**Product**
A wheeled security patrol robot, sold from our catalogue to firms that guard estates, malls and stations. It patrols mapped routes alone, films, raises alarms and returns to its dock.

**Why**
Night guards miss rounds. Customers want a machine that their own staff can keep running with hand tools.

**Patrol**
- Speed 1.4 m/s or more; ramps of 12°; door sills of 30 mm
- Turns round in a corridor 1.2 m wide
- 4 hours a charge on a 48 V supply, at a mean draw of 120 W

**Watching**
- Recognises people by day and finds them by their heat at night
- Lenses at least 1.05 m above the floor when observing
- Aims through at least 300° within 10 s, and from 5° down to 25° up
- Help call and voice link for passers-by; warning lights seen from both sides

**Size and mass**
- Footprint 750 × 470 mm
- No higher than 1.05 m while driving
- 55 kg, carried by two people

**Safety and environment**
- Outdoor use, IP55
- Emergency stop to ISO 13850, at least 0.6 m above the floor
- Stops before a kerb or stair of 100 mm or more
- Touches people only at creep speed, and then stops

**Must fit**
- Our dock: two sprung fingers with 40 mm of reach, 48 mm apart and 165 mm above the floor, 5 A

**Service**
- One person changes the battery or a wheel without removing body panels

**Volume and cost**
- 120 a year
- Build cost aim €9,000, with tooling spread over two years

Processes and suppliers are open.

# The design

**1. What the floor asks of the wheels**

I design for 62 kg, my sum of the parts, although the target is 55. That is 608 N, or 152 N a wheel.

- *Sill:* with all wheels driven, a 200 mm wheel climbs 30 mm at a grip of 0.42. A 120 mm wheel needs 0.58, too much for wet tiles. The climb takes 0.42 × 608 N × 0.1 m / 2 = 12.8 N m a side.
- *Ramp:* 12° takes 126 N, plus about 12 N of rolling drag: 7 N m a side.
- *Turn on the spot:* with a sideways grip of 0.55, 4 × 152 × 0.55 × 200 / 367 = 182 N a side, or 18 N m.

**2. Turning in a corridor**

Steered wheels lose. At 35° of lock on a 400 mm wheelbase the front corner sweeps a circle of about 2 m. Skid steering sweeps less than 0.91 m.

Four hub motors would need four drives and four brakes. I use one 250 W motor a side, with a 20:1 right-angle gearbox and two toothed belts. It gives 0.8 × 20 × 0.92 = 14.7 N m continuously and 29 at peak, so only the turn draws on the peak, for seconds. At 3000 rpm the robot does 1.57 m/s.

Under its keyway the C45 drive shaft keeps an 11 mm circle, which sees 111 MPa in shear at peak. In shear, C45 yields at about 180; fatigue at the keyway's corners, where every turn reverses the load, is still to be worked out.

**3. Keeping four wheels on the ground**

A rigid frame rocks on three wheels and loses drive. Each wheel gets a trailing or leading arm, with 22 mm of bump and 12 of droop. The arms pivot on the drive shaft's axis, so the belts keep their length.

- Front and rear arm lap on one journal. Each knuckle takes half the width, so all four arms are one milled aluminium part.
- The wheel stands 82 mm outboard of its arm. That moment, 12.5 N m at rest, goes into thrust faces beside the bushes.
- The spring, about 15 N/mm and pressed 11 mm, acts at 138 mm from the pivot and lifts some 113 N at the wheel. The body needs about 120, so a threaded collar trims the height.

**4. A dry tub between the belts**

Arms and belts leave 156 mm in the middle. A welded tub of 2.28 mm S235 fills it, 592 mm long. It carries the arms and holds motors and battery. A bolted aluminium frame would add long seams to seal.

The battery slides in from the front behind a hatch, and its flange seals the opening. The motors leave through two gasketed covers below. Electronics sit above, on a 4.76 mm aluminium deck.

**5. Low for driving, high for watching**

A fixed mast with lenses at 1.05 m would stand about 1.11 m high. So the head rises 300 mm, on a square aluminium tube that slides in another.

A worm gear motor turns a Tr12 × 3 screw: 0.4 N m × 2π × 0.34 / 3 mm gives about 280 N, against 80 N of head. The screw locks itself and needs no brake. Fully raised, the rod is still guided over about 100 mm. The sliding faces are milled to each lot of tubes. Their play can still move the head some 1.5 mm each way.

**6. Two eyes on one shaft**

Zoom and thermal camera need different windows, so each has its own pod, at either end of one hollow tilt shaft. Pan and tilt share the same worm drive: 0.11 N m × 48 × 0.4 = 2.1 N m. Even 20 mm of imbalance on 2.9 kg of pods takes only 0.6. The worm's 4.4° lead holds the aim without current.

Pan stops at 348°, so a coiled cable does the work of a slip ring.

**7. Finding the way, and stopping**

A lidar on the roof maps without markers; cameras alone would depend on light. The mast hides about 23° behind it. Tail sonars and a rear camera watch there.

- Sensors before each wheel look at the floor 350 mm ahead of the axle. From 1.2 m/s, braking at 3 m/s² takes 240 mm, and 0.08 s of delay another 100. That would leave 10 mm before a stair, so the limit is 0.8 m/s, which needs 171. The robot goes faster only over floor that the lidar has seen.
- Rubber switching edges cover both bumpers. They are met at 0.2 m/s, with 1.2 J.
- The stop button sits on the fixed mast cover. It cuts every drive, and traction twice.

**8. What 120 a year and €9,000 allow**

- *Shells:* vacuum-formed ABS, 3 mm, with 4° of draft. Injection tools this large would be spread over only 240 robots.
- *Small covers, brackets, lenses:* printed in ASA or PETG.
- *Sheet parts:* laser-cut and bent, with clinch nuts where the sheet is too thin to tap.
- *Belt cases:* 960 in two years justify a small two-part mould. They have 1° of draft and a mouth that leans 3°, so that the mould's halves shut on a slope.
- *Hubs, shafts, rims:* turned. *Head housing, bezels:* milled.

**Bought parts**

- Motors, gearboxes, belts, pulleys, dampers, bearings, seals
- 48 V 12 Ah battery, converters, servo drive, safety relay, contactor
- Computer, lidar, cameras, sonars, floor sensors, buttons

**Cables**

- Leads pass the deck through split grommets and sealing bushes, then run in a loom above the units.
- A coil of 13.5 turns in the column follows the lift. A smaller one in the rod follows the pan.
- The pods' leads run inside the tilt shaft.

**Assembly**

1. Weld and coat the tub; fit gearmotors, battery shelves and lift; close the belly.
2. Add arms, dampers, belts, hubs and wheels.
3. Bolt on the bumper bars with their sensors.
4. Lower the deck over the column; mount units, lidar and loom.
5. Fit nose, tail and sides, each finished on the bench, then bumpers and roof.
6. Build the head on the rod; slide in the battery.

**Service**

- Battery: two captive hatch screws and four M4.
- Wheel: unscrew its disc and four screws, and draw it 2 mm off its pilot. It passes out through the arch.

**Check against the brief**

- Footprint: missed, 771 × 486 mm. The two switching edges add 32 mm of length. A panned and tilted head can also swing some 16 mm past the rear bumper, so it faces ahead in reverse. Will the buyer accept this size plus flank edges of 16 mm, 518 mm wide in all, or must shells and running gear shrink?
- Mass: missed, about 62 kg, to be weighed. Some 7 kg, plus the weight of the flank edges, must come off frame, running gear, shells and head together, their strength to be worked out. Two people would lift it by the bumpers' swept ends, 31 kg each; that the posts and their screws bear this isn't shown yet, and needs a sum.
- Driving height: met, 0.94 m level and 0.96 m with the head tilted up.
- Lens height: met by the zoom and thermal cameras, 1.17 m. The side and rear cameras below them sit at 1.053 m; level with the middle of their hub they would miss by 8 mm. That and the front pair's 1.051 m are to be measured on the loaded springs.
- Aim: met, 348° at 45°/s, so 300° takes 6.7 s; tilt −10° to +30°.
- Speed: met by calculation, 1.57 m/s. Ramp and sill: torque suffices; grip to be tested. The lowest point, a pulley shield, clears the floor by 55 mm.
- Corridor: met, under 0.91 m, or 0.93 m with the flank edges.
- Mean draw: about 119 W, to be tested.
- Four hours: met by calculation with a new pack, to be tested. With a tenth in reserve 10 Ah would last 3.5 hours, so the pack has 52 cells of 3 Ah, 13 in series and 4 abreast: 46.8 V × 12 Ah × 0.9 / 120 W = 4.2 hours. Once age or cold takes more than 5%, it misses; cells of 3.5 Ah would give 4.9 hours, if their current rating allows. Cells of 18.5 × 65 mm lie 5 across, 3 high and 4 long, 93 × 56 × 260 mm in a case of 104 × 62 × 280. That makes 60 places, and eight are left for the protection board.
- IP55: to be tested. The deck space breathes through filters, so its boards are coated.
- Stop button: height met at rest, 612 mm to its centre; a full dip of the springs takes 22 mm off for a moment. Conformity with ISO 13850 to be tested.
- Kerbs: to be tested. Ramp brows and sills can look like a drop, so marked places mute the front wheel sensors at 0.2 m/s for up to 1 m.
- Contact: creep speed and stop by design at the bumpers, but with the delay and braking above the robot runs on 23 mm, and the edge is only 16 thick. A slower creep, in turns too, or deeper edges, which add to the size above, must be chosen, and the force then tested; missed at the flanks, which have no switching edge to stop a turn. Flanks and bumper ends need one; its course past the wheel arches and its hold on the thin shells are to be worked out. Turns are held to 24° a second, which keeps every corner under 0.2 m/s. A hand under the descending head can bear 140 N. No edge fits into the 1 mm between head and mast cover, so the lift backs off as soon as its motor's encoder shows a stall; to be tested.
- Dock: met. The contacts lie 29 mm inside the bumper's face, within the fingers' reach.
- Day and heat cameras, help call, voice, lights: met in equipment; range to be tested.
- Battery and wheel service: met; only the battery's hatch and the wheel's disc come off.
- Volume: the processes suit 120 a year.
- Cost: not costed; the parts list must be priced before release, with tooling spread over 240 robots. Formed shells, two motors for four wheels, common arms and common worm drives serve it.

**Unguarded flanks, a pinching lift**

The model below has neither the flank edges nor the savings in mass yet. Release waits for these two, the sums, choices and tests left open above, among them the lift's backing off, and the buyer's answer on size.

design.py (build123d, millimetres) builds the pieces and their assembly, and ends with product, the parts list, where each made piece names the folder of its shop programs. Part 1 of 6:

FILE: design.py
"""Wheeled security patrol robot: sprung skid-steer chassis, lidar, lifting mast, surround module, twin pan-tilt head.

x is forward, y is the robot's left, z is up; the origin lies on the floor, midway between the four wheels.
"""
import math
from contextlib import contextmanager
from functools import cache

from build123d import *


# ---------------------------------------------------------------- main axes
ARM_LENGTH, AXLE_Z = 200, 100  # half the wheelbase; the drive shafts lie midway between the wheels
TYRE_D, TYRE_IN, TYRE_OUT = 200, 161, 206  # inner and outer face, from the centre plane
MAST_X, LIDAR_X, TILT_Z = -223, 97, 886
LIFT_STROKE, PAN_RANGE, TILT_RANGE, WIPER_SWEEP = 300, 348, (-10, 30), 80
DROOP, BUMP = 3.4, 6.3  # degrees of a swing arm: 12 and 22 at the wheel

# ---------------------------------------------------------------- body skin
WALL, GLASS = 3, 2.5  # formed panels, glazing
RIM_R, SIDE_R = 2, 3  # inside the edges of nose and tail, and of the side shells
SEAM = 0.5  # half the gap between two panels
BOND = 0.1  # glue line
GASKET, SQUEEZED = 1, 0.8  # flat rubber, free and fitted
FOAM, FOAM_SQUEEZED = 2, 1.4  # flat foam, free and fitted
SEAL_PRESS, FOAM_PRESS = 0.4, 2  # how far a rubber strip, and a strip of soft foam, stands into what lies on it
DRAFT = 4
SEAT_FIT, SHAFT_FIT = 0.02, 0.01  # a bearing's interference in an N7 seat, and on an m5 shaft
TRUE_Y = 234  # the side shell's outline has its sizes here, and widens inward by the draft
SIDE_SEAM_Y = 184  # side shells meet nose and tail
ARCH_Y, ARCH_SPAN, ARCH_TOP, ARCH_R = 208.5, (-325, 313), 215, 6  # arches and sills end outside the tyres
CREASE_Y, CREASE_Z = 243, 229
TUMBLE, TUCK = 0.165, 0.14  # lean of the flank above and below the crease
FLANK_TAPER_X = 70  # from here on the upper flank draws in, and the crease falls
SILL = ((225, 97), (215.5, 73))
SILL_RAIL, SILL_RAIL_X = (1.21, 184, 75.5, 96), (-92, 60)  # sheet, y of its lip, z of its floor and its top; from and to
BELT_LINE = ((352, 235), (298, 317), (-71, 392), (-120, 391), (-230, 325), (-380, 325))
FRONT_ARCH = ((64, 73), (101, 197), (279, 193), (308, 73))
REAR_ARCH = ((-321, 73), (-290, 201), (-142, 201), (-107, 73))
FRONT_CORNER = ((312, TUCK * (CREASE_Z - 214) - CREASE_Y, 214), (338, -SIDE_SEAM_Y, 214), (303, -224, 311), (313, -226, 106))  # two on the crease, one above, one below
REAR_CORNER = ((-347, -CREASE_Y, CREASE_Z), (-359, -SIDE_SEAM_Y, CREASE_Z), (-331, -227, 325), (-341, -226, 106))
SCOOP = ((108, -80, 42, 227), (CREASE_Z, -71, 29, 229), (334, -82, 46, 226.5))  # z, rear and front end of the floor, its y
SCOOP_RAMP = 2.55
BELT_BEVEL = 6
STRIP_HEIGHT, STRIP_PROUD = 9, 1
STRIPS = ((-216, 241, 0, 116), (195, 233, -3.5, 132))  # x and z of the middle, slope, length

NOSE = ((59, 330, 311), (103, 358, 332), (168, 370, 337), (214, 367, 338), (350, 350, 314))  # z, x at the centre, x at the side seam
NOSE_PLAN = (1100, 50, 0.45)  # radius of the bow and of its corners; run of the corner facet along x for each unit of y
NOSE_BACK, NOSE_FLOOR = 306, 73
NOSE_LEDGE, LEDGE_ROUND, LEDGE_T = ((141, 234), (250, 313)), 30, 3.25  # y and z of the upper edge
TAIL = ((59, -338, -331), (103, -356, -349), (CREASE_Z, -366, -359), (350, -342, -335))
TAIL_PLAN, TAIL_BACK, TAIL_TOP = (3000, 60, 0.25), -317, 324
HATCH = ((95, 108), (86, 156), (78, 211))  # half width and z
HATCH_GRIP, HATCH_GRIP_DEPTH = ((75, 108), (66, 146)), 6
CHIN_SLOT = (116, 100)  # width and top of the slot behind the bumper; the drop sensor and the hatch's screws stand in it
SONAR_AT, SONAR_FACE_X, SONAR_BEZEL_D, SONAR_D = (146, 197), 367, 33, 25
REAR_SONAR_FACE_X = -370
LAMP = ((50, 234), (66, 245), (134, 249), (157, 269), (179, 269))  # upper edge of a front light
LAMP_BACK_X, LIGHT_AT = 326, (96, 248)  # its board
SCREEN = ((225, 360, 340), (425, 334, 290))  # z, x at the centre, x where its corner facet passes the side seam
SCREEN_PLAN, SCREEN_BACK = (1100, 35, 1.35), 292.6
SCREEN_TOP = (413, 401)  # at the centre and at the corners, behind the brow
SCREEN_SEAL_FOOT = (25, 30, 13)  # the foam over a front light's corner
WINDOW_PLANE = ((-71, -211.5, 394), (SCREEN_BACK, -202, 320), (SCREEN_BACK, -186.7, 400))
WINDOW_TOP = ((SCREEN_BACK - 0.2, 401), (190, 410), (80, 420), (-74, 428), (-114, 400))  # behind the hood's edge
BROW_REST_AT, BROW_REST_SIZE = (45, 400), (22, 9)
PILLAR_X, PILLAR_Y, PILLAR_KNEE_Z, PILLAR_FOOT = (250, 277, 297), (163, 183), 328, 10  # behind each corner of the windscreen: heel, rear and front of the stem
PILLAR_SCREWS = [(x, sum(PILLAR_Y) / 2) for x in (256, 270)]
WINDOW_RAIL, WINDOW_RAIL_X = (0.91, 13, 22), (-60, 270)  # sheet, leg on the shell, leg on the pane; from and to

ROOF_R, CROWN_R, ROOF_TOP = 1400, 1400, (-78, 483)
ROOF_EDGE_R, ROOF_BASE_Z = 8, 300
ROOF_HALF = (228, 232, 198)  # at the tail, the middle and the brow, at ROOF_BASE_Z
BROW = (349, 338, 410)  # centre x, corner x, at this z
ROOF_TAIL = (-339, -331, 447)
HOOD_SEAM = ((-183, 505), (-183, 427), (-127, 392))
TRIM_R = 10  # the inside corners of hood and rear deck
HOOD_EDGE = ((-73, 422), (84, 414), (200, 403), (310, 392), (334, 395))
BROW_LIP_Z = 405  # lower edge of the brow, at the centre
DECK_EDGE = ((-230, 329), (-323, 329), (-308, 410), (-326, 421))
DECK_SEAL_H = 11  # the foam behind the rear deck's skirt
HUMP_TOP = ((190, 497), (-288, 486))  # front and rear edge: x, z
HUMP_HALF, HUMP_RUN = (70, 66), (1.05, 1.6, 0.5)  # half width front and rear; run of front, flanks and rear for each unit of fall
HUMP_BLEND, HUMP_EDGE_R = 22, 6
MICROPHONE_X = 207
BUTTON_X, BUTTON_D = 303, 42
AERIAL_X, AERIAL_D, AERIAL_H = -131, 46, 15
MAST = ((480, 58), (683, 43))  # z and half width of the cover
MAST_CORNER = 7
MAST_RECESS, MAST_RECESS_DEPTH = ((500, 38), (647, 28)), 5  # z and half width at foot and head
MAST_GAP, MAST_TAPE = 2.25, 3  # between cover and roof, and the foam that fills it
STOP_Z, STOP_BOSS, STOP_THREAD = 612, (55, 30), 16  # the stop button on the mast's back (ISO 13850: 600 at least); its seat from the axis, and across
PLINTH_R, PLINTH_TOP, PLINTH_TAIL = 68, 506, -30
LIDAR_D, LIDAR_Z, LIDAR_WINDOW_Z = 103, (484, 568), (508, 550)
LIDAR_RING, RING_GAP = (102, 2), 1.5  # O-rings in hood and cap, and the room they are squeezed into
CAP_D, CAP_Z = 140, (562, 580)
BUMPER_Z, BUMPER_HALF, BUMPER_KNEE = (85, 108), 233, 175
BUMPER_X, BUMPER_SWEEP = 360, 11  # the carrier's back, and the sweep of its ends in degrees
BUMPER_T, BUMPER_EDGE, BUMPER_BEND_R = 9.53, 16, 60  # the carrier bears 810 N at a tip; the tyres slip at 490
BUMPER_POST_Y, BUMPER_POST_D = 115, 16
EDGE_LEAD_Y = 100  # where the switching edge's lead passes the carrier

# ---------------------------------------------------------------- surround module
OCTAGON_HALF, OCTAGON_FLAT = 93, 51
OCTAGON_Z = (684, 707, 720, 746, 780, 789)  # bottom, knee of the sides, knee of front and rear, top of the strobes, joint of the lid, top
OCTAGON_FOOT, OCTAGON_LID_IN = 53, 7
LID_RING, LID_GROOVE = (122, 2), (2.7, 1.55)  # O-ring on the lid, inside the head's screws, and its groove
LID_SLEEVE_D = 10  # the head's screws clamp metal to metal through the lid
OCTAGON_POSTS = [(sx * 78, sy * 40) for sx in (1, -1) for sy in (1, -1)]
SIDE_CAMERA_Z, SIDE_CAMERA_D = 753, 34  # 1053 above the floor with the lift up
STEREO_AT, STEREO_D, STEREO_ROOM = (18, 751), 16.8, 0.6  # sealant fills the room round each lens barrel

# ---------------------------------------------------------------- head
PAN_FLANGE_D, PAN_NECK_D, PAN_COLLAR_D, PAN_BOLTS = 157, 125, 120, 142
PAN_FLUTE_D = 19  # the neck is fluted above each screw
PAN_Z = (OCTAGON_Z[-1], 794, 819, 830)  # foot, top of the flange, top of the neck, top of the collar
HOUSING_SIZE, HOUSING_R, HOUSING_Z = (116, 122), 14, (927, 934)  # joint of the lid, top
HOUSING_WALLS, HOUSING_FLOOR, HOUSING_EDGE_R = (4, 6), 4, 6
POD_Y, POD_SIZE, POD_R, POD_WALL = 111, (88, 96), 10, 3
POD_X = (-72, -69, 56, 62)  # from the tilt axis: rear cover, tube, tube, face of the bezel
POD_TUBE = (POD_X[1] + SQUEEZED, POD_X[2] - BOND)
SHADE_X, SHADE_DROP, SHADE_T = (-78, 70), 31, 1.21
ZOOM_AT, ZOOM_D = (0, -9), 46  # y and z from the pod's middle
LAMPS_AT, LAMP_D = ((-21, 27), (18, 27)), 14
WIPER_AT, WIPER_LENGTH, WIPER_NECK = (27, -31), 64, (4, 15)  # the arm's neck: width and length
WIPER_STAND, BLADE_LENGTH, BLADE_PRESS = 5, 50, 0.4  # the arm above the glass; the blade, and how far it stands into the glass
THERMAL_AT, THERMAL_D, THERMAL_RING = (0, -9), 46, (37, 1.52)  # the ring before the window: bore and height

# ---------------------------------------------------------------- frame
STEEL, STEEL_R = 2.28, 3  # sheet and its bend radius
TUB_HALF, TUB_END, TUB_Z = 78, 296, (65, 255)
TUB_IN = TUB_HALF - STEEL
RAIL_FLANGE_Y = 112
DECK_T, DECK_HALF, DECK_END = 4.76, 200, 298
DECK_Z = TUB_Z[1] + DECK_T
DECK_SCREWS = [(x, 96) for x in (-280, -150, 0, 150, 280)]
SHELF_Z, SHELF_SCREWS = 133, ((160, 153), (225, 153))
SHELF_TOP = SHELF_Z + STEEL
BATTERY_SHELF, LIFT_SHELF = (140, 245), (-277, -140)
TIE_SHIFT = -sum(BATTERY_SHELF) / 2  # the second battery shelf ties the rails together, right above the arms' pivots
BATTERY_SIZE, BATTERY_FLANGE, BATTERY_SCREWS, BATTERY_BOSS_D = (280, 104, 62), (132, 78), (120, 56), 7  # the flange's bosses set its gasket's squeeze
BATTERY_Z, BATTERY_END_X = SHELF_TOP + BATTERY_SIZE[2] / 2, TUB_END + FOAM_SQUEEZED - BATTERY_SIZE[0]
BATTERY_PLUG, BATTERY_SOCKET, BATTERY_LEAD_Z = (36, 16, 12), (16, 128, 44), 221  # on the pack's inner end, and behind it on the second shelf
BATTERY_SOCKET_SCREWS = ((-24, 0), (-48, 0))  # from the pack's inner end
BELLY_X, BELLY_OPENING, BELLY_COVER, BELLY_T = 186, (180, 124), (208, 152), 1.52  # the motors come out from below
BELLY_SCREWS = [(x, y) for x in (-80, 0, 80) for y in (-69, 69)] + [(-97, 0), (97, 0)]
DRAIN_D = 8  # a one-way valve in each belly cover, the tub's lowest place
BUMPER_BOLT_Y, BUMPER_BAR_T, BUMPER_BAR_HALF, BUMPER_BAR_H = 50, 9.53, 137, 24
DROP_SENSOR_X, DROP_SENSOR_D, DROP_SENSOR_SCREWS = 318.3, 42, ((-14, 0), (14, 0))  # under the nose, on the bumper bar
KERB_LENS, KERB_SPOT = (285, 141, 71.5), (ARM_LENGTH + 350, (TYRE_IN + TYRE_OUT) / 2, 0)  # one before each wheel: it looks 15 degrees down and 9 outward, at the wheel's track
KERB_SENSOR, KERB_LENS_RISE, KERB_HOLES = (21, 12, 32), 6, ((-18, -2.7), (-18, 22.7))  # the usual miniature housing, with holes on 25.4; from the lens
KERB_BRACKET, KERB_SCREWS = (262, 121.5, 67), ((129, -6), (129, 6))  # its rear, inner and lower face; on the bumper bar
CONTACT_Z, CONTACT_Y, CONTACT_SCREW_Y = 165, 24, 54
DECK_GROMMETS = ((268, 60), (268, -60), (41, 0), (MAST_X + 17, 60), (MAST_X + 17, -60), (268, 0))  # over the tub
FRONT_BUSH, REAR_BUSH, BUSH_SEATS = (280, 146), (-278, 139), 8  # over each wheel bay a bush seals round three leads, or round one
GROMMET_D, BUSH_HOLES = 20, (9, 20)  # a hole of 20 passes an XT60 or RJ45 plug before its split bush goes in
APRON = ((-360, 0), (-358, 110), (-354, 184), (-344, 237), (-101, 237), (-72, 226), (32, 226), (60, 237), (309, 233), (330, 185))  # it presses 1 on the shells
APRON_T, APRON_LAP = 4, 11
STRIP_LEADS, REAR_LEADS_X = ((-171, 212), (150, 212)), -309  # where leads pass the apron
SPEAKER_AT, CLIMATE_AT = (-40, 168), (-40, -168)
SIDE_BRACKET_X, SIDE_BRACKET_REACH, BRACKET_FOOT = (-235, 205), 60, 12
NOSE_BRACKET_AT, TAIL_BRACKET_AT = (280, 124), (-284, 165)
TRAY_T, TRAY_X, TRAY_HALF, MOUNT_H = 4.76, (-168, 24), 128, 15
TRAY_Z = DECK_Z + MOUNT_H + TRAY_T
TRAY_MOUNTS = [(x, y) for x in (-158, 14) for y in (-115, 0, 115)]
LEG_Y, LEG_WIDTH, LEG_T = 54, 110, 3.04
LEG_SCREWS = (45, 72, 38)  # along x, foot, head
BRACE_Z, BRACE_HEIGHT, BRACE_T, BRACE_X = (300, 419), 66, 1.52, (-54, -44, -33)  # below and above the loom; from the lidar's axis: edge, screws, web
BRACE_SCREWS = [z + side * (BRACE_HEIGHT / 2 - 11) for z in BRACE_Z for side in (1, -1)]
LIDAR_PLATE_T, LIDAR_PLATE_HALF, HOOD_SCREW_R, LIDAR_SCREW_R = 4.76, 68, 60, 28

# Bought units on deck and tray: x, y, height of the seat, size of the case, cooling fins, sockets
UNITS = {
    "Navigation computer": (-72, 64, TRAY_Z, (140, 104, 52), True, 6),
    "Video processor": (-72, -82, TRAY_Z, (140, 70, 44), True, 2),
    "Audio amplifier": (-72, -17, TRAY_Z, (90, 14, 36), False, 1),
    "Servo drive": (82, 148, DECK_Z, (110, 76, 34), True, 8),
    "Converter 24 V": (MAST_X, 130, DECK_Z, (70, 46, 32), True, 2),
    "Converter 12 V": (MAST_X, -130, DECK_Z, (70, 46, 32), True, 2),
    "Cellular router": (206, 118, DECK_Z, (80, 66, 26), False, 2),
    "Ethernet switch": (200, 36, DECK_Z, (80, 56, 26), False, 6),
    "Safety relay": (200, -34, DECK_Z, (80, 40, 70), False, 10),
    "Contactor": (104, 0, DECK_Z, (44, 44, 56), False, 4),
}
UNIT_FLANGE, UNIT_EAR = 2, 10
BOARD_T, BOARD_LIFT = 1.6, 8
POWER_BOARD, CONTROL_BOARD = ((88, -144), (124, 88)), ((210, -112), (104, 92))  # place and size
FUSE_BOARD, HEAD_BOARD, LIGHT_BOARD = ((-120, -160), (96, 44)), ((0, 14), (84, 66)), (96, 14)
DECK_BOARDS = {"Power board": POWER_BOARD, "Fuse board": FUSE_BOARD, "Chassis board": CONTROL_BOARD}
SOCKETS = {  # on each board, from its middle
    "Power board": {"battery": (-34, 27), "drive": (34, 27), "key": (14, 3), "24 V": (14, -34), "12 V": (-6, -34), "dock": (36, -20), "sense": (-32, -36), "precharge": (-54, -6)},
    "Fuse board": {"inlet": (-40, 0), **{name: (12 * k - 27, -12) for k, name in enumerate(("computer", "video", "amplifier", "lidar", "router", "fan"))}},
    "Chassis board": {"inlet": (-37, 39), "switch": (-26, 39), "relay": (-5, 40), "lift": (17.5, 40), "mast": (33, 40), "brake 1": (3, 31.5), "brake 2": (12, 31.5),
                      **{name: (-47, y) for name, y in (("drive", 21), ("computer", 9), ("sense", -2), ("sonar 3", -13), ("sonar 4", -24))},
                      **{name: (47, y) for name, y in (("sonar 1", 24), ("sonar 2", 14), ("drop", 4), ("help", -8), ("climate", -21))},
                      **{f"light {k + 1}": (8 * k - 33, -41) for k in range(6)}, "limit 1": (18, -41), "limit 2": (27, -41)},
    "Head board": {"inlet": (-36, 8), "zoom": (-26, -8), "thermal": (-26, 10), "pan home": (-17, 26), "tilt home": (-27, 26), "pan": (33, -16), "tilt": (33, 16)},
    "Light board": {"inlet": (0, 0)},
}

# ---------------------------------------------------------------- drive and suspension; heights along a shaft count from the centre plane
GEARBOX, GEARBOX_RATIO, GEARBOX_END_X = 60, 20, 85
MOTOR_Y, MOTOR_LENGTH, MOTOR_BOLTS = TUB_IN - 31, 135, 70
PIVOT_D, PIVOT_FLANGE_D, PIVOT_BOLTS, PIVOT_Y = 50, 70, 59, (TUB_HALF, 85.45, 118.05)  # 0.1 of end play: the thrust faces take the wheels' tilting moment before the bushes cock
RETAINER_T, RETAINER_D, RETAINER_BOLTS = 3, 62, 42.5
PIVOT_SHIM = 0.5  # DIN 988 50 x 62, chosen from 0.2 to 1.2 to the measured stack, so that the end play is 0.05 to 0.15
ARM_Y, ARM_T, KNUCKLE_T, KNUCKLE_D, BUSH_D = 101.5, 14, 14, 70, 55
BUSH_LENGTH, BUSH_FLANGE = 14, 1.5  # its sleeve ends 1.5 short of the knuckle's face, so its length is no part of the stack
KNUCKLE_END, ARM_TIP, AXLE_PLAY, AXLE_SPIGOT_D = 62, 24, 3, 16
LAP_D, LAP_END = KNUCKLE_D + 3, 20  # room for the other arm's knuckle; its horns are cut back square, to a land of 3
STOP_X, BUFFER_D, STUD_FOOT = 80, 16, (28, 4)
DAMPER_LOW, DAMPER_TOP = (140, 36), (80, 135)  # from the pivot
DAMPER_LENGTH = math.dist(DAMPER_LOW, DAMPER_TOP)
SPRING = dict(wire=3.6, outer=34, active_coils=4, free_length=67, fitted_length=56)
SPRING_SEAT = 19  # below the damper's upper eye
PULLEY_TEETH, BELT_PITCH, BELT_WIDTH, BELT_T, PULLEY_Y = 44, 5, 15, 1.7, (122, 157)  # HTD 620-5M-15 at centres of 200
PULLEY_R = PULLEY_TEETH * BELT_PITCH / math.tau - 0.57
CASE_Y, CASE_WALL, CASE_R, CASE_START = (118.4, 157.6), 2, 41.5, 5.5  # belt case: its back and its rim
CASE_MOUTH, CASE_MOUTH_LEAN = 4.85, 3  # its open end, from the pivot at the rim; the mould's halves shut on each other at this angle there
CASE_SCREWS, CASE_PILLARS, CASE_LID_T = ((94.5, 0), (152, 0)), [(x, y) for x in (62, 140) for y in (-16, 16)], 1.21
LANE, SHIELD_D, CASE_FLAP, FELT_RING = (PULLEY_Y[1] - PULLEY_Y[0]) / 2, 90, (44, 38, 1.5), (72, 3)  # a belt's lane; what closes the cases at the pivot, and round a hub
CLIP_LUGS_D, CASE_HUB_D = 49.5, 53  # the lugs of a hub's circlip, DIN 471 40 x 1.75, turn in the case's opening
KEY = (5, 28)  # DIN 6885 A
DRIVE_BEARINGS, WHEEL_BEARINGS = (80.2, PIVOT_Y[2] - 10), (159, 178)
HUB_SLEEVE_D, HUB_PILOT_D, HUB_PILOT, WHEEL_BOLTS = 40, 56, 2, 72  # the hub ends with its short pilot, and nothing of it stands through the rim
RIM_D, RIM_WEB, WHEEL_RING = 150, (193, 201), (118, 2.5)
DISC = (TYRE_OUT - 3, 64, 213, 52, 219, 18)  # height and radius of the wheel disc's foot, its top and its cap
DISC_THREAD, DISC_THREAD_Z = (52, 1.5), (RIM_WEB[0] + HUB_PILOT + 0.5, RIM_WEB[1])  # the disc screws into the rim
DISC_SPANNER_HOLE = (4.1, 5)  # in the cap's side, for a hook spanner DIN 1810 B 34-36

# ---------------------------------------------------------------- lift
COLUMN, ROD, TUBE_WALL = 63.5, 50.8, 3.175  # drawn square tubes; the sliding faces of piston and guide are milled to the measured sizes of each lot
TUBE_ROOM = 0.4  # guide and plug enter a raw bore, which scatters by 0.3
FOOT_Z, FOOT_BOLTS = (SHELF_TOP, SHELF_TOP + 8, 181), 82  # three screws from below, clear of the motor
COLUMN_TOP, GUIDE_Z, GUIDE_FLANGE = 664, (634, 678), 73  # the mast cover seats hard on the flange
WIPER_RIM, WIPER_LIP, WIPER_ROOM = 7, 4.5, 2.5  # from the rod: the wiper's edge, and where its clamped rim begins; room above and below its lip
PISTON_Z, ROD_TOP = (274, 296, 322), OCTAGON_Z[4] - 6.35
LEAD, LEAD_SCREW_TOP, LIFT_BEARING_Z = 3, 605, 167  # Tr12 x 3
COLLAR_HALF, COLLAR_T, COLLAR_BOLTS = 46, 12.7, [(x, y) for x in (38.5, -5) for y in (-38.5, 38.5)]
COLLAR_RELIEF, COLLAR_SLIT, JAW_DEPTH, JAW_SCREW_Y = (54, 1), 1, 14, 39  # collar and jaw stand clear of the walls' middles, and bear on the corners only
COLUMN_PORT_X, COLUMN_PORT_Z, COLUMN_SCREW_Z, GUIDE_PEG_Z, PEG_Y = 16, 191, 173, 649, 12
MAGNET_Z, REED_REACH, REED_SHIFT = PISTON_Z[0] + 11, 7, 6  # a reed closes when the magnet comes so near; the pole passes over one blade, not over the gap: 4.7 mT there, 10 at most
REED_LEAD, OVERRUN = 4, 6  # each reed closes so far before the stroke's end, and the encoder counts the rest; the upper stop stands so far beyond
LIFT_MOTOR_SCREWS = [(x, y) for x in (-14, 28) for y in (-14, 14)]
PLUG_HEIGHT, PLUG_BOLTS = 28, 42
ROD_CABLE_AT, ROD_CABLE_SLOT, ROD_PORT_Z = (0, 16.5), 6.6, 703
MAST_CABLE_D, COIL_R, COIL_TURNS, COIL_PITCH = 5, 23, 13.5, 5.1  # the column's wall keeps this coil off the lead screw; the full stroke strains it 1.7%
TWIST_R, TWIST_TURNS, TWIST_PITCH, TWIST_Z = 18, 3.5, 4.3, 712  # the head's cable winds and unwinds in the rod's top as the head pans
HUB_SIZE, HUB_Z = (30, 44), (728, 756)  # the cameras' hub, on the rod

# ---------------------------------------------------------------- pan and tilt gearing
MODULE, WORM_TEETH, WORM_PITCH_D, WORM_BACKLASH, WHEEL_FACE = 1, 48, 13, 0.15, 10
WORM_CENTRES = (MODULE * WORM_TEETH + WORM_PITCH_D) / 2
WORM_LEAD_ANGLE = math.degrees(math.atan(MODULE / WORM_PITCH_D))  # 4.4: it locks itself
WORM_Z = TILT_Z - WORM_CENTRES
TILT_WHEEL_Y, STEPPER_AT, STEPPER_SIZE, STEPPER_HOLES, STEPPER_PILOT = -34, 25, (35, 26), 26, (22, 2)  # NEMA 14
HEAD_SHAFT_D, HEAD_SEAT_D, HEAD_SPACER = 25, 37 - SEAT_FIT, 13  # for 6805 bearings
PAN_BEARINGS, PAN_SEAL, PIN_HOLE = (800.5, 820.5), (100, 115, 7), 3.98  # the stop pins are 4 m6
SPINDLE_BOLTS, HOUSING_BOLTS, PAN_STOP_R = 40, 66, 45
SCREW_ROOM = (4.5, 1.5)  # in the collar, under the tips of the screws in the housing's floor
CARTRIDGE_D, CARTRIDGE_BOLTS, TILT_BEARING_Y, POD_HUB_BOLTS = 44, 53, 52, 46
CRADLE_CHEEK, CRADLE_FOOT, CRADLE_LENGTH, CRADLE_SCREWS = 5, 5.2, 41.3, ((12.5, -13), (12.5, -30.5))
THRUST_BEARING, WORM_BUSH = (5, 10, 4), (5, 7, 5)
WORM_SHIM, WORM_PLAY = 0.3, 0.05  # DIN 988 5 x 10, chosen from 0.1 to 0.5 to the measured stack, so that the end play is 0.02 to 0.08
HOME_SENSOR, PAN_HOME_AT, TILT_HOME_AT = (20, 8, 6), (-29.5, 0), (-29.5, -24)  # the +x end of each faces the magnet in its wheel's hub, 1.5 away: pan at 90, tilt at 0
HOME_SCREWS, HOME_MAGNET, HOME_STANDOFF, ACCESS_D = ((-6.5, 0), (0.5, 0)), (4, 2), 35, 8
LID_SCREWS = [(sx * 38, sy * (HOUSING_SIZE[1] - HOUSING_WALLS[1]) / 2) for sx in (1, -1) for sy in (1, -1)]
POD_PORTS = [(sy * (POD_SIZE[0] / 2 - 6.5), sz * (POD_SIZE[1] / 2 - 6.5)) for sy in (1, -1) for sz in (1, -1)]
CAMERA_SCREWS_X, BEZEL_SPIGOT, BEZEL_SCREW_Y = (-40, 0), 12, 14
POD_RING, WIPER_RING = (HEAD_SHAFT_D, 1.5), (4, 1)
LEAD_IN, POD_LEAD_IN = 20, 1.3  # at the mouth of an O-ring's seat, to ISO 3601-2: degrees, and its length in a pod's wall

CLEAR = {3: 3.4, 4: 4.5, 5: 5.5, 6: 6.6, 8: 9}  # clearance holes
CLINCH = {4: 5.4, 5: 6.4}  # holes for clinch nuts
PANEL_THREAD = 22  # M22 x 1: buttons, sonars, cameras, aerial
UP = (Align.CENTER, Align.CENTER, Align.MIN)
DOWN = (Align.CENTER, Align.CENTER, Align.MAX)


# ================================================================ features
def ring_of(diameter, count, start=45.0):
    return [(diameter / 2 * math.cos(a), diameter / 2 * math.sin(a)) for a in (math.radians(start + 360 * k / count) for k in range(count))]


def both_sides(half):
    """A symmetric outline or pattern from its half, given from the bottom up."""
    return [*half, *[(-y, z) for y, z in half[::-1] if y]]


def left_and_right(at):
    return [at, (at[0], -at[1])]


def corners(size, inset):
    return [(sx * (size[0] / 2 - inset), sy * (size[1] / 2 - inset)) for sx in (1, -1) for sy in (1, -1)]


def level(z):
    return Plane.XY.offset(z)


def under(z):
    """Looks down from height z; x and y read as they do from above, with y turned round."""
    return Plane((0, 0, z), x_dir=(1, 0, 0), z_dir=(0, 0, -1))


def facing(origin, way):
    """A plane that looks along a horizontal way, with its y axis up."""
    return Plane(origin, x_dir=Vector(0, 0, 1).cross(Vector(way)), z_dir=way)


def holes(plane, points, d, depth):
    """Holes into the face that lies on plane."""
    with Locations(*[plane.location * Pos(*p) for p in points]):
        Cylinder(d / 2, depth, align=DOWN, mode=Mode.SUBTRACT)


def drilled(plane, points, d, depth):
    """Blind holes that end in the drill's point."""
    holes(plane, points, d, depth)
    with Locations(*[plane.offset(-depth).location * Pos(*p) for p in points]):
        Cone(0, d / 2, 0.3 * d, align=DOWN, mode=Mode.SUBTRACT)


def countersunk(plane, points, size, depth):
    """Holes for ISO 10642 screws."""
    holes(plane, points, CLEAR[size], depth)
    with Locations(*[plane.location * Pos(*p) for p in points]):
        Cone(CLEAR[size] / 2, 1.12 * size, 1.12 * size - CLEAR[size] / 2, align=DOWN, mode=Mode.SUBTRACT)


def lead_in(plane, d, length):
    """At the mouth of a bore that an O-ring enters."""
    with Locations(plane.location):
        Cone(d / 2, d / 2 + length * math.tan(math.radians(LEAD_IN)), length, align=DOWN, mode=Mode.SUBTRACT)


def keyway(radius, z):
    """For a parallel key on the +x side of a shaft."""
    extrude(Plane((radius - 3, 0, z), x_dir=(0, 0, 1), z_dir=(1, 0, 0)) * oblong(KEY[1], KEY[0]), amount=5, mode=Mode.SUBTRACT)


def oblong(length, width):
    with BuildSketch(mode=Mode.PRIVATE) as slot:
        SlotOverall(length, width)
    return slot.sketch


def turned(*steps):
    """The half section of a round piece about z, from corners (diameter, z) or (diameter, z, chamfer)."""
    points = []
    for k, (d, z, *edge) in enumerate(steps):
        here = Vector(d / 2, z)
        beside = (steps[k - 1], steps[(k + 1) % len(steps)])
        points += [here + (Vector(n[0] / 2, n[1]) - here).normalized() * edge[0] for n in beside] if edge else [here]
    with BuildSketch(Plane.XZ, mode=Mode.PRIVATE) as section:
        Polygon(*points, align=None)
    return section.sketch


def folded(line, thickness, radius):
    """The section of a bent sheet whose middle follows line."""
    line = [Vector(p) for p in line]
    ways = [(b - a).normalized() for a, b in zip(line, line[1:])]
    turns = list(zip([ways[0], *ways], [*ways, ways[-1]]))
    shifts = [Vector(-(a + b).Y, (a + b).X) * (thickness / 2 / (1 + a.dot(b))) for a, b in turns]
    with BuildSketch(mode=Mode.PRIVATE) as section:
        Polygon(*[p - s for p, s in zip(line, shifts)], *[p + s for p, s in zip(line, shifts)][::-1], align=None)
        for point, shift, (a, b) in list(zip(line, shifts, turns))[1:-1]:
            inward = shift * math.copysign(1, a.cross(b).Z)
            fillet(section.vertices().sort_by_distance(point + inward)[0], radius)
            fillet(section.vertices().sort_by_distance(point - inward)[0], radius + thickness)
    return section.sketch


def bush(bore, outside, length, edge=0.3):
    with BuildPart() as ring:
        revolve(turned((bore, 0, edge), (outside, 0, edge), (outside, length, edge), (bore, length, edge)), Axis.Z)
    return ring.part


def disc(d, height):
    with BuildPart() as solid:
        Cylinder(d / 2, height, align=UP)
    return solid.part


def ring(bore, outside, height):
    with BuildPart() as solid:
        Cylinder(outside / 2, height, align=UP)
        Cylinder(bore / 2, height, align=UP, mode=Mode.SUBTRACT)
    return solid.part


# ================================================================ body skin
def facet(a, b, c, inset=0.0):
    """The plane through three points of the skin, looking outward, moved in by inset."""
    a, b, c = Vector(a), Vector(b), Vector(c)
    normal = (b - a).cross(c - a).normalized()
    normal *= math.copysign(1, normal.dot(a - Vector(0, 0, CREASE_Z)))
    return Plane(a - normal * inset, z_dir=normal)


def flank_y(z):
    return CREASE_Y - (TUMBLE * (z - CREASE_Z) if z > CREASE_Z else TUCK * (CREASE_Z - z))


def flank(x, z, inset=0.0):
    """The right flank's facet at this place."""
    crease, far = (FLANK_TAPER_X, -CREASE_Y, CREASE_Z), (FLANK_TAPER_X, -flank_y(z), z)
    return facet(crease, far, FRONT_CORNER[0] if x > FLANK_TAPER_X and z > CREASE_Z else (0, -CREASE_Y, CREASE_Z), inset)


def on_plane(plane, x, z):
    """A frame on a plane of the right side, at this x and z, with its x axis level."""
    origin = plane.intersect(Axis((x, 0, z), (0, 1, 0)))
    return Plane(origin, x_dir=Vector(0, 0, 1).cross(plane.z_dir), z_dir=plane.z_dir)


def scoop(inset):
    """The hollow between the wheel arches."""
    with BuildPart() as hollow:
        for z, rear, front, y in SCOOP:
            with BuildSketch(level(z)):
                Polygon((rear, inset - y), (rear - 30 * SCOOP_RAMP, inset - y - 30), (front + 30 * SCOOP_RAMP, inset - y - 30), (front, inset - y), align=None)
        loft(ruled=True)
    return hollow.part


@cache
def side_core():
    """The right side shell, inset to the centres of its rounded edges."""
    base_y, inset = SIDE_SEAM_Y - 12, WALL + SIDE_R
    outline = [(BELT_LINE[-1][0], SILL[1][1]), *REAR_ARCH, *FRONT_ARCH, (BELT_LINE[0][0], SILL[1][1]), *BELT_LINE]
    with BuildPart() as room:
        with BuildSketch(Plane.XZ.offset(base_y)) as side:
            Polygon(*outline, align=None)
            offset(amount=(TRUE_Y - base_y) * math.tan(math.radians(DRAFT)) - inset, kind=Kind.INTERSECTION)
            fillet([side.vertices().sort_by_distance(corner)[0] for corner in (*REAR_ARCH[1:3], *FRONT_ARCH[1:3])], ARCH_R + SIDE_R)
        extrude(amount=CREASE_Y - base_y + 5, taper=DRAFT)
        (sill_y, sill_z), (low_y, low_z) = SILL
        bevel = [on_plane(flank(x, z), x, z - BELT_BEVEL).origin for x, z in BELT_LINE[1:3]]
        planes = [flank(0, 300), flank(200, 300), flank(0, 100), facet((0, -sill_y, sill_z), (1, -sill_y, sill_z), (0, -low_y, low_z)),
                  facet(*bevel, bevel[1] + Vector(0, BELT_BEVEL, BELT_BEVEL)),
                  *[facet(*corner[:2], far) for corner in (FRONT_CORNER, REAR_CORNER) for far in corner[2:]]]
        for plane in planes:
            split(bisect_by=Plane(plane.origin + Vector(0, WALL, 0) - plane.z_dir * SIDE_R, z_dir=plane.z_dir), keep=Keep.BOTTOM)
        add(scoop(inset), mode=Mode.SUBTRACT)
    return room.part


@cache
def side_body(inset):
    with BuildPart() as body:
        add(side_core())
        offset(amount=WALL + SIDE_R - inset, kind=Kind.ARC)
    return body.part


@cache
def make_side_shell_right():
    with BuildPart() as shell:
        add(side_body(0))
        add(side_body(WALL), mode=Mode.SUBTRACT)
        split(bisect_by=Plane.XZ.offset(SIDE_SEAM_Y + SEAM))
        with Locations((ARCH_SPAN[0], -ARCH_Y, 0)):
            Box(ARCH_SPAN[1] - ARCH_SPAN[0], ARCH_Y, ARCH_TOP, align=Align.MIN, mode=Mode.SUBTRACT)
        with BuildSketch(Plane.XZ.offset(CREASE_Y - 12)):
            for x, z, slope, length in STRIPS:
                with Locations((x, z - 0.3)):
                    SlotOverall(length + 1, STRIP_HEIGHT + 1.2, rotation=slope)
        extrude(amount=15, mode=Mode.SUBTRACT)
    return shell.part


def make_side_shell_left():
    return mirror(make_side_shell_right(), Plane.XZ)


def make_sill_rail():
    """Bonded inside the left sill, whose edge it carries inward and turns up; turned round, the right one."""
    (thickness, lip_y, floor_z, top_z), ((high_y, high_z), (low_y, low_z)) = SILL_RAIL, SILL
    lean = (high_y - low_y) / (high_z - low_z)
    on_sill = lambda z: (low_y - WALL - (BOND + thickness / 2) * math.hypot(1, lean) + lean * (z - low_z), z)
    with BuildPart() as rail:
        line = [(lip_y, top_z), (lip_y, floor_z), on_sill(floor_z), on_sill(high_z - SIDE_R)]
        extrude(Plane.YZ * folded(line, thickness, 2), amount=(SILL_RAIL_X[1] - SILL_RAIL_X[0]) / 2, both=True)
    return rail.part


def end_plan(centre_x, seam_x, plan, back_x, inset):
    """Nose, tail or windscreen in plan: a bow between two corner facets."""
    bow, rounding, sweep = plan
    way = math.copysign(1, centre_x)
    seam_x -= way * inset * math.hypot(1, sweep)
    back_y, tip_y = SIDE_SEAM_Y + way * (seam_x - back_x) / sweep, 20
    tip_x = seam_x + way * (SIDE_SEAM_Y - tip_y) * sweep
    with BuildSketch(mode=Mode.PRIVATE) as outline:
        Polygon((back_x, -back_y), (tip_x, -tip_y), (tip_x, tip_y), (back_x, back_y), align=None)
        with Locations(Location((centre_x - way * bow, 0), 90)):
            Circle(bow - inset, mode=Mode.INTERSECT)
        fillet([v for v in outline.vertices() if abs(v.X - back_x) > 0.1], rounding - inset)
    return outline.sketch


@cache
def end_body(rows, plan, inset):
    back_x = min((row[2] for row in rows), key=abs) - math.copysign(14 if rows[0][1] > 0 else 20, rows[0][1])
    with BuildPart() as end:
        for z, centre_x, seam_x in rows:
            with BuildSketch(level(z + 0.3 * inset * (z <= NOSE[1][0]))):  # the chin slopes, so its inside lies higher
                add(end_plan(centre_x, seam_x, plan, back_x, inset))
        loft(ruled=True)
    return end.part


def flange_plane(x, z, up):
    """A flange of nose or tail that looks up (1) or down (-1), drafted so that the panel comes off its tool along x."""
    return Plane((x, 0, z), z_dir=(math.copysign(math.tan(math.radians(DRAFT)), x), 0, up))


def ledge_z(x):
    """The top of the nose's upper flange."""
    return NOSE_LEDGE[0][1] + (NOSE[3][1] - 3 - x) * math.tan(math.radians(DRAFT))


@cache
def above_ledge(drop):
    """All that lies above the nose's upper flange, lowered by drop."""
    start_x = NOSE[3][1] + 9
    with BuildPart() as above:
        with BuildSketch(Plane.YZ.offset(start_x)) as ledge:
            Polygon(*both_sides([*NOSE_LEDGE, (NOSE_LEDGE[1][0], SCREEN[1][0])]), align=None)
            offset(amount=drop + NOSE_LEDGE[0][1] - ledge_z(start_x), kind=Kind.INTERSECTION)
            fillet(ledge.vertices().group_by(Axis.Y)[0], LEDGE_ROUND + drop)
        extrude(amount=130, dir=(-1, 0, math.tan(math.radians(DRAFT))))
    return above.part


def round_rims(end, low, high, inset):
    """The radius where the sheet turns into its flanges."""
    fillet([e for e in end.edges() if e.geom_type != GeomType.LINE and abs(e.center().X) > NOSE_BACK + 5 and not low + inset + 4 < e.center().Z < high - inset - 3], WALL + RIM_R - inset)


@cache
def nose_solid(inset):
    with BuildPart() as nose:
        add(end_body(NOSE, NOSE_PLAN, inset))
        add(above_ledge(inset and LEDGE_T), mode=Mode.SUBTRACT)
        split(bisect_by=flange_plane(NOSE[0][1], NOSE_FLOOR + inset, -1), keep=Keep.BOTTOM)
        round_rims(nose, NOSE_FLOOR, NOSE_LEDGE[0][1], inset)
    return nose.part


@cache
def tail_solid(inset):
    with BuildPart() as tail:
        add(end_body(TAIL, TAIL_PLAN, inset))
        split(bisect_by=flange_plane(TAIL[3][1], TAIL_TOP - inset, 1), keep=Keep.BOTTOM)
        split(bisect_by=flange_plane(TAIL[0][1], NOSE_FLOOR + inset, -1), keep=Keep.BOTTOM)
        round_rims(tail, NOSE_FLOOR, TAIL_TOP, inset)
    return tail.part


def hatch_outline(grow):
    with BuildSketch(mode=Mode.PRIVATE) as hatch:
        Polygon(*both_sides(HATCH), align=None)
        offset(amount=grow, kind=Kind.INTERSECTION)
        fillet([v for v in hatch.vertices() if abs(v.Y - HATCH[1][1]) > 5], 10 + grow)
    return hatch.sketch


@cache
def end_openings(front):
    """What is cut out of nose or tail, seen along x."""
    with BuildSketch(mode=Mode.PRIVATE) as cut:
        with Locations(*both_sides([SONAR_AT])):
            Circle(SONAR_BEZEL_D / 2 + 0.15)
        with Locations(*both_sides([(BUMPER_POST_Y, sum(BUMPER_Z) / 2 + 1)])):
            RectangleRounded(36, 23, 4)  # for a bumper's post and lead
        if front:
            add(hatch_outline(SEAM))
            with Locations((0, NOSE_FLOOR)):
                RectangleRounded(CHIN_SLOT[0], 2 * (CHIN_SLOT[1] - NOSE_FLOOR), 4)
        else:
            with Locations((0, CONTACT_Z)):
                RectangleRounded(4 * CONTACT_Y + 2, 36, 5)  # for the charging contacts
    return cut.sketch


def end_panel(solid, back_x):
    with BuildPart() as panel:
        add(solid(0))
        add(solid(WALL), mode=Mode.SUBTRACT)
        split(bisect_by=Plane((back_x, 0, 0), z_dir=(back_x, 0, 0)))
        for side in (1, -1):
            split(bisect_by=Plane((0, side * (SIDE_SEAM_Y - SEAM), 0), z_dir=(0, -side, 0)))
        extrude(Plane.YZ.offset(back_x) * end_openings(back_x > 0), amount=70, both=True, mode=Mode.SUBTRACT)
    return panel.part


@cache
def make_nose_panel():
    return end_panel(nose_solid, NOSE_BACK)


@cache
def make_tail_panel():
    return end_panel(tail_solid, TAIL_BACK)


HATCH_BACK_X, GRIP_UNDERCUT = 347, 0.5  # fingertips hook under the grip's upper edge
TONGUE_Y, TONGUE_WIDTH, TONGUE_X, TONGUE_PAD = 33, 20, (321, 331), (5, 36)  # two tongues reach down behind the ears of the hatch's frame
EAR_WIDTH, EAR_FACE_X, EAR_RECESS_D = 24, 338.5, 8.5
HATCH_SCREWS, HATCH_INSERT = both_sides([(TONGUE_Y, 78.5)]), (5, 8)  # captive, and driven from the front, under the bumper
HATCH_TILT = 35  # with its screws undone the hatch tips forward on its lower edge, and lifts out
HATCH_SEAT_X, HATCH_OPENING, NOSE_STAY = HATCH_BACK_X - FOAM_SQUEEZED, (BATTERY_FLANGE[0] + 4, BATTERY_FLANGE[1] + 4), (64, 118, 16, 14)  # a stay's y, z, width and height
MAGNET, WASHER_T = (8, 3), 0.8

def make_hatch():
    """The battery hatch: a panel with a recessed grip. Its tongues hold it on its gasket."""
    with BuildPart() as hatch:
        extrude(Plane.YZ.offset(HATCH_BACK_X) * hatch_outline(-SEAM), amount=30, dir=(1, 0, 0))
        add(end_body(NOSE, NOSE_PLAN, 0), mode=Mode.INTERSECT)
        with BuildPart(mode=Mode.SUBTRACT):
            with BuildSketch(Plane.YZ.offset(HATCH_BACK_X)) as grip, Locations((0, (NOSE[2][1] - 5 - HATCH_BACK_X) * GRIP_UNDERCUT)):
                Polygon(*both_sides([(HATCH_GRIP[0][0] + 5, HATCH_GRIP[0][1] - 20), HATCH_GRIP[1]]), align=None)
                fillet(grip.vertices().group_by(Axis.Y)[-1], 5)
            extrude(amount=40, dir=(1, 0, -GRIP_UNDERCUT))
            add(end_body(NOSE, NOSE_PLAN, HATCH_GRIP_DEPTH), mode=Mode.SUBTRACT)
    return hatch.part


def make_hatch_tongue():
    """Bonded to the hatch's back."""
    (back, front), (pad, height), seat, knee = TONGUE_X, TONGUE_PAD, HATCH_BACK_X - BOND, HATCH[0][1] + 1
    with BuildPart() as tongue:
        with BuildSketch(Plane.XZ) as side:
            Polygon((back, NOSE_FLOOR), (front, NOSE_FLOOR), (front, knee), (seat, knee), (seat, knee + height), (seat - pad, knee + height), (back - 4, knee + 4), (back, BUMPER_Z[0]), align=None)
            fillet(side.vertices().sort_by_distance((front, knee))[0], 1)
        extrude(amount=TONGUE_WIDTH / 2, both=True)
        for d, depth in (HATCH_INSERT, (CLEAR[4], front - back)):
            holes(facing((back, 0, 0), (-1, 0, 0)), [(0, HATCH_SCREWS[0][1])], d, depth)
    return tongue.part


def hatch_land(grow):
    with BuildSketch(mode=Mode.PRIVATE) as land:
        add(hatch_outline(grow))
        with Locations((0, BATTERY_Z)):
            RectangleRounded(*HATCH_OPENING, 6, mode=Mode.SUBTRACT)
        with Locations((0, HATCH[0][1] - SEAM)):  # for the tongues
            Rectangle(2 * TONGUE_Y + EAR_WIDTH, HATCH_OPENING[1], align=(Align.CENTER, Align.MIN), mode=Mode.SUBTRACT)
    return land.sketch


def make_hatch_frame():
    """Bonded behind the nose's opening."""
    back, (stay_y, stay_z, *stay) = HATCH_SEAT_X - 5, NOSE_STAY
    ears, foot = [(TONGUE_X[1], y, NOSE_FLOOR) for y, _ in HATCH_SCREWS], (Align.MIN, Align.CENTER, Align.MIN)
    with BuildPart() as frame:
        extrude(Plane.YZ.offset(back) * hatch_land(6), amount=27, dir=(1, 0, 0))
        with Locations((TONGUE_X[1], 0, BUMPER_Z[0])):  # the sill, behind the chin's slot
            Box(27, CHIN_SLOT[0] + 28, HATCH[0][1] - SEAM - BUMPER_Z[0], align=foot)
        add(end_body(NOSE, NOSE_PLAN, WALL + BOND), mode=Mode.INTERSECT)
        with Locations(*ears):
            Box(EAR_FACE_X - TONGUE_X[1], EAR_WIDTH, BUMPER_Z[0] - NOSE_FLOOR, align=foot)
        extrude(Plane.YZ.offset(HATCH_SEAT_X) * hatch_outline(SEAM), amount=30, dir=(1, 0, 0), mode=Mode.SUBTRACT)
        with BuildSketch(Plane.YZ.offset(back)), Locations(*both_sides([(stay_y, stay_z)])):
            RectangleRounded(*stay, 3)
        extrude(amount=TUB_END + 2 * BOND - back)
        holes(Plane.YZ.offset(EAR_FACE_X), HATCH_SCREWS, CLEAR[4], EAR_FACE_X - TONGUE_X[1])
        holes(facing((TONGUE_X[1], 0, 0), (-1, 0, 0)), HATCH_SCREWS, EAR_RECESS_D, WASHER_T + 0.2)  # for the retaining washers
    return frame.part


def make_hatch_gasket():
    """A narrow rim, open below, that keeps the hatch from rattling."""
    with BuildPart() as gasket:
        extrude(hatch_land(0), amount=FOAM, dir=(0, 0, 1))
        extrude(hatch_outline(-5), amount=FOAM, dir=(0, 0, 1), mode=Mode.SUBTRACT)
    return gasket.part


NOSE_FILTER_Z, NOSE_FILTER_T = (232, 272), NOSE_BACK - DECK_END + 1


def make_nose_filter():
    """Open-cell foam between deck and nose: it lets the fan's air out, and keeps spray and dust off the deck.."""
    low, top = NOSE_FILTER_Z
    with BuildPart() as mat:
        with BuildSketch():
            with Locations((0, low)):
                Rectangle(2 * SIDE_SEAM_Y, top - low, align=(Align.CENTER, Align.MIN))
            with Locations(*both_sides([(NOSE_BRACKET_AT[1], TUB_Z[1])])):
                Rectangle(20, top - low, align=(Align.CENTER, Align.MAX), mode=Mode.SUBTRACT)
        extrude(amount=NOSE_FILTER_T)
    return mat.part


@cache
def corner_seal():
    """Bought: a foam block under the right end of the nose's upper flange."""
    with BuildPart() as plug:
        with Locations((NOSE_BACK, -APRON[-1][1] - 1, TUB_Z[1] - APRON_T)):
            Box(30, 12, 20, align=Align.MIN)
        add(nose_solid(WALL), mode=Mode.INTERSECT)
    return plug.part


def lamp_outline():
    with BuildSketch(mode=Mode.PRIVATE) as lamp:
        Polygon((LAMP[0][0] - 6, LAMP[0][1] - 4), *LAMP[1:], (LAMP[-1][0], LAMP[0][1] - 4), align=None)
        fillet([lamp.vertices().sort_by_distance(LAMP[k])[0] for k in (1, 3)], 6.5)
    return lamp.sketch


def make_front_light_left():
    with BuildPart() as light:
        extrude(Plane.YZ.offset(LAMP_BACK_X) * lamp_outline(), amount=40, dir=(1, 0, 0))
        add(end_body(NOSE, NOSE_PLAN, 2), mode=Mode.INTERSECT)
        with Locations((LAMP_BACK_X, LIGHT_AT[0], ledge_z(LAMP_BACK_X) + 1)):  # the seat of its board, behind the windscreen
            Box(7, LIGHT_BOARD[0] + 4, LIGHT_BOARD[1] + 4, align=(Align.MIN, Align.CENTER, Align.MIN))
        add(above_ledge(-BOND), mode=Mode.INTERSECT)
        split(bisect_by=facet((LAMP_BACK_X, LAMP[0][0] + 6, 0), (LAMP_BACK_X, LAMP[0][0] + 6, 1), (NOSE[3][1], LAMP[0][0] + 2, 0)))  # a blunt tip
        with Locations((LAMP_BACK_X, *LIGHT_AT)):
            Box(4, LIGHT_BOARD[0] - 8, LIGHT_BOARD[1] - 4, align=(Align.MIN, Align.CENTER, Align.CENTER), mode=Mode.SUBTRACT)
    return light.part


def make_front_light_right():
    return mirror(make_front_light_left(), Plane.XZ)


@cache
def screen_outline():
    """The windscreen seen from the front."""
    centre, corner = SCREEN_TOP
    lift = ledge_z(SCREEN[0][1] - 6) - NOSE_LEDGE[0][1] + BOND
    (knee_y, knee_z), (far_y, far_z) = NOSE_LEDGE
    foot = [(LAMP[0][0] - 1, knee_z + lift), *[(y - BOND, z + 1.5 * BOND) for y, z in LAMP[1:-1]], (LAMP[-1][0] - 1, LAMP[-1][1] + 1.5 * BOND), (SIDE_SEAM_Y, BELT_LINE[1][1] - 19), (SIDE_SEAM_Y + 9.5, BELT_LINE[1][1] + 5), (far_y - 47, BELT_LINE[1][1] + 6)]
    with BuildSketch(mode=Mode.PRIVATE) as screen:
        with BuildLine():
            Polyline((-foot[-1][0], corner - 3), *both_sides(foot[::-1])[::-1], (foot[-1][0], corner - 3))
            ThreePointArc((foot[-1][0], corner - 3), (0, centre), (-foot[-1][0], corner - 3))
        make_face()
        fillet([v for v in screen.vertices() if any(math.dist((abs(v.X), v.Y), corner) < 1 for corner in (LAMP[1], LAMP[3], foot[-2]))], 6.5)
    return screen.sketch


@cache
def make_windscreen():
    with BuildPart() as screen:
        add(end_body(SCREEN, SCREEN_PLAN, 0))
        add(end_body(SCREEN, SCREEN_PLAN, GLASS), mode=Mode.SUBTRACT)
        extrude(Plane.YZ.offset(SCREEN_BACK) * screen_outline(), amount=80, dir=(1, 0, 0), mode=Mode.INTERSECT)
    return screen.part


@cache
def screen_seal():
    """Bought: a foam strip round the windscreen's left edge, from the nose up to the pillar's knee."""
    foot_z = LAMP[-1][1] - 7
    with BuildPart() as strip:
        with Locations((SCREEN_BACK + 6, SIDE_SEAM_Y + SEAM + FOAM_PRESS, foot_z)):
            Box(45, 11, BELT_LINE[1][1] + 3 - foot_z, align=(Align.MIN, Align.MAX, Align.MIN))
        add(end_body(SCREEN, SCREEN_PLAN, -1), mode=Mode.INTERSECT)
        add(end_body(SCREEN, SCREEN_PLAN, 10), mode=Mode.SUBTRACT)
        add(above_ledge(-BOND), mode=Mode.INTERSECT)
        with BuildPart(mode=Mode.SUBTRACT):
            extrude(Plane.YZ.offset(SCREEN_BACK) * screen_outline(), amount=80, dir=(1, 0, 0))
            add(end_body(SCREEN, SCREEN_PLAN, GLASS), mode=Mode.SUBTRACT)
        with Locations((LAMP_BACK_X, *LAMP[-1])):
            Box(20, 20, 20, align=(Align.MIN, Align.MAX, Align.MAX), mode=Mode.SUBTRACT)
        with BuildPart():  # its foot turns in over the front light, whose corner stands back from the windscreen
            with Locations((LAMP_BACK_X, LAMP[-1][0], foot_z)):
                Box(*SCREEN_SEAL_FOOT, align=(Align.MIN, Align.MAX, Align.MIN))
            add(end_body(SCREEN, SCREEN_PLAN, GLASS), mode=Mode.INTERSECT)
            extrude(Plane.YZ.offset(LAMP_BACK_X) * lamp_outline(), amount=40, dir=(1, 0, 0), mode=Mode.SUBTRACT)
    return strip.part


WINDOW_FRAME = on_plane(facet(*WINDOW_PLANE, GLASS), 0, 400)


def make_side_window():
    """Flat; it stands on the side shell's upper flange, is bonded to the window rail, and reaches up behind the hood."""
    (low_x, low_z), (high_x, high_z), front_x = *BELT_LINE[1:3], WINDOW_TOP[0][0]
    ledge = ((WINDOW_TOP[-1][0], BELT_LINE[3][1] + 0.2), (high_x, high_z), (front_x, low_z + (high_z - low_z) * (low_x - front_x) / (low_x - high_x)))
    foot = [(x, z + (TRUE_Y + on_plane(WINDOW_FRAME, x, z).origin.Y) * math.tan(math.radians(DRAFT)) + 2 * BOND) for x, z in ledge]
    with BuildPart() as window:
        with BuildSketch():
            Polygon(*[WINDOW_FRAME.to_local_coords(on_plane(WINDOW_FRAME, x, z).origin) for x, z in (*foot, *WINDOW_TOP)], align=None)
        extrude(amount=GLASS, dir=(0, 0, 1))
    return window.part


def window_rail_frame():
    """In the corner between the right shell's upper flange and its pane: x runs along it, y inward on the flange."""
    front, rear = (Vector(x, -TRUE_Y, z) for x, z in BELT_LINE[1:3])
    rise = Vector(0, 1, 0).cross(rear - front).normalized() * math.tan(math.radians(DRAFT))
    ledge = facet(front, rear, front + Vector(0, 1, 0) + rise, -BOND)
    corner = ledge.intersect(WINDOW_FRAME.offset(-BOND))
    way = corner.direction * math.copysign(1, corner.direction.X)
    return Plane(Plane.YZ.offset(sum(WINDOW_RAIL_X) / 2).intersect(corner), x_dir=way, z_dir=ledge.z_dir)


def make_window_rail():
    """An angle that is bonded to shell and pane, so that the pane has a lap.."""
    thickness, foot, leg = WINDOW_RAIL
    angle = math.radians(180 - window_rail_frame().z_dir.get_angle(-WINDOW_FRAME.z_dir))
    corner = Vector(1 / math.tan(angle / 2), 1) * thickness / 2
    with BuildPart() as rail:
        line = [(foot, corner.Y), corner, corner + Vector(math.cos(angle), math.sin(angle)) * leg]
        extrude(Plane.YZ * folded(line, thickness, 1), amount=(WINDOW_RAIL_X[1] - WINDOW_RAIL_X[0]) / 2, both=True)
    return rail.part


@cache
def make_pillar_right():
    """Stands on the deck: the windscreen's corner is bonded to it, and it backs the side window and props the hood.."""
    (heel, rear, front), (inner, outer), screen = PILLAR_X, PILLAR_Y, end_body(SCREEN, SCREEN_PLAN, GLASS + BOND)
    with BuildPart() as pillar:
        with Locations((rear, -inner, PILLAR_KNEE_Z)):
            Box(70, 50, 96, align=(Align.MIN, Align.MAX, Align.MIN))
        add(screen, mode=Mode.INTERSECT)
        split(bisect_by=WINDOW_FRAME.offset(-2 * BOND), keep=Keep.BOTTOM)
        low, high = (max(p.X for p, _ in screen.find_intersection_points(Axis((0, -inner, z), (1, 0, 0)))) for z in (PILLAR_KNEE_Z, SCREEN_TOP[1]))
        split(bisect_by=facet((low, 0, PILLAR_KNEE_Z), (low, 1, PILLAR_KNEE_Z), (high, 0, SCREEN_TOP[1]), 4), keep=Keep.BOTTOM)  # a blunt edge
        add(roof_body(WALL + 2 * BOND), mode=Mode.INTERSECT)
        with BuildSketch(Plane.XZ.offset(inner)):
            Polygon((heel, DECK_Z), (front, DECK_Z), (front, PILLAR_KNEE_Z), (rear, PILLAR_KNEE_Z), (rear, DECK_Z + PILLAR_FOOT), (heel, DECK_Z + PILLAR_FOOT), align=None)
        extrude(amount=outer - inner, dir=(0, -1, 0))
        holes(level(DECK_Z + PILLAR_FOOT), [(x, -y) for x, y in PILLAR_SCREWS], CLEAR[4], PILLAR_FOOT)
    return pillar.part


def make_pillar_left():
    return mirror(make_pillar_right(), Plane.XZ)


def light_strip(length):
    """The lens stands through the shell; its flange is bonded inside, and carries the board."""
    with BuildPart() as lens:
        with BuildSketch(level(-WALL - BOND - 5)):
            RectangleRounded(length + 8, STRIP_HEIGHT + 7, 3)
        extrude(amount=5)
        with BuildSketch(level(-WALL - BOND)):
            SlotOverall(length, STRIP_HEIGHT)
        extrude(amount=WALL + BOND + STRIP_PROUD)
        with BuildSketch(level(-WALL - BOND - 5)):
            RectangleRounded(LIGHT_BOARD[0] - 8, LIGHT_BOARD[1] - 4, 3.5)
        extrude(amount=3, mode=Mode.SUBTRACT)
    return lens.part


def make_rear_light_strip():
    return light_strip(STRIPS[0][3])


def make_front_light_strip():
    return light_strip(STRIPS[1][3])


def hump_top(inset=0.0):
    (front_x, front_z), (rear_x, rear_z) = HUMP_TOP
    top = facet((front_x, 0, front_z), (front_x, 1, front_z), (rear_x, 0, rear_z), inset)
    return Plane(top.origin, x_dir=(front_x - rear_x, 0, front_z - rear_z), z_dir=top.z_dir)


def on_hump(x, y=0.0, inset=0.0):
    top = hump_top(inset)
    return top.shift_origin(top.intersect(Axis((x, y, 0), (0, 0, 1))))


def hump_body(inset):
    """The raised centre of the roof, from the lidar back to the mast."""
    length = HUMP_TOP[0][0] - HUMP_TOP[1][0]
    with BuildPart() as hump:
        for fall, rounding in ((0, 22), (85, 60)):
            front, side, rear = (run * fall - inset * (math.hypot(1, run) - run) for run in HUMP_RUN)
            with BuildSketch(hump_top(inset + fall)) as plan:
                Polygon(*[(x, y) for y, x in both_sides([(HUMP_HALF[1] + side, -length - rear), (HUMP_HALF[0] + side, front)])], align=None)
                fillet(plan.vertices(), rounding - inset)
        loft(ruled=True)
        fillet(hump.faces().sort_by(Axis.Z)[-1].edges(), HUMP_EDGE_R - inset)
    return hump.part


@cache
def roof_walls(inset):
    """The walls of hood and rear deck, leaning in as the flanks do."""
    rear, middle, front = ROOF_HALF
    (brow, brow_corner), (tail, tail_corner) = ([x + math.copysign((z - ROOF_BASE_Z) * TUMBLE, x) for x in ends] for *ends, z in (BROW, ROOF_TAIL))
    with BuildPart() as walls:
        with BuildSketch(level(ROOF_BASE_Z)):
            with BuildLine():
                ThreePointArc((brow_corner, -front), (brow, 0), (brow_corner, front))
                ThreePointArc((tail_corner, rear), (tail, 0), (tail_corner, -rear))
                for side in (1, -1):
                    ThreePointArc((brow_corner, side * front), (0, side * middle), (tail_corner, side * rear))
            make_face()
            offset(amount=-inset, kind=Kind.INTERSECTION)
        extrude(amount=220, dir=(0, 0, 1), taper=math.degrees(math.atan(TUMBLE)))
    return walls.part
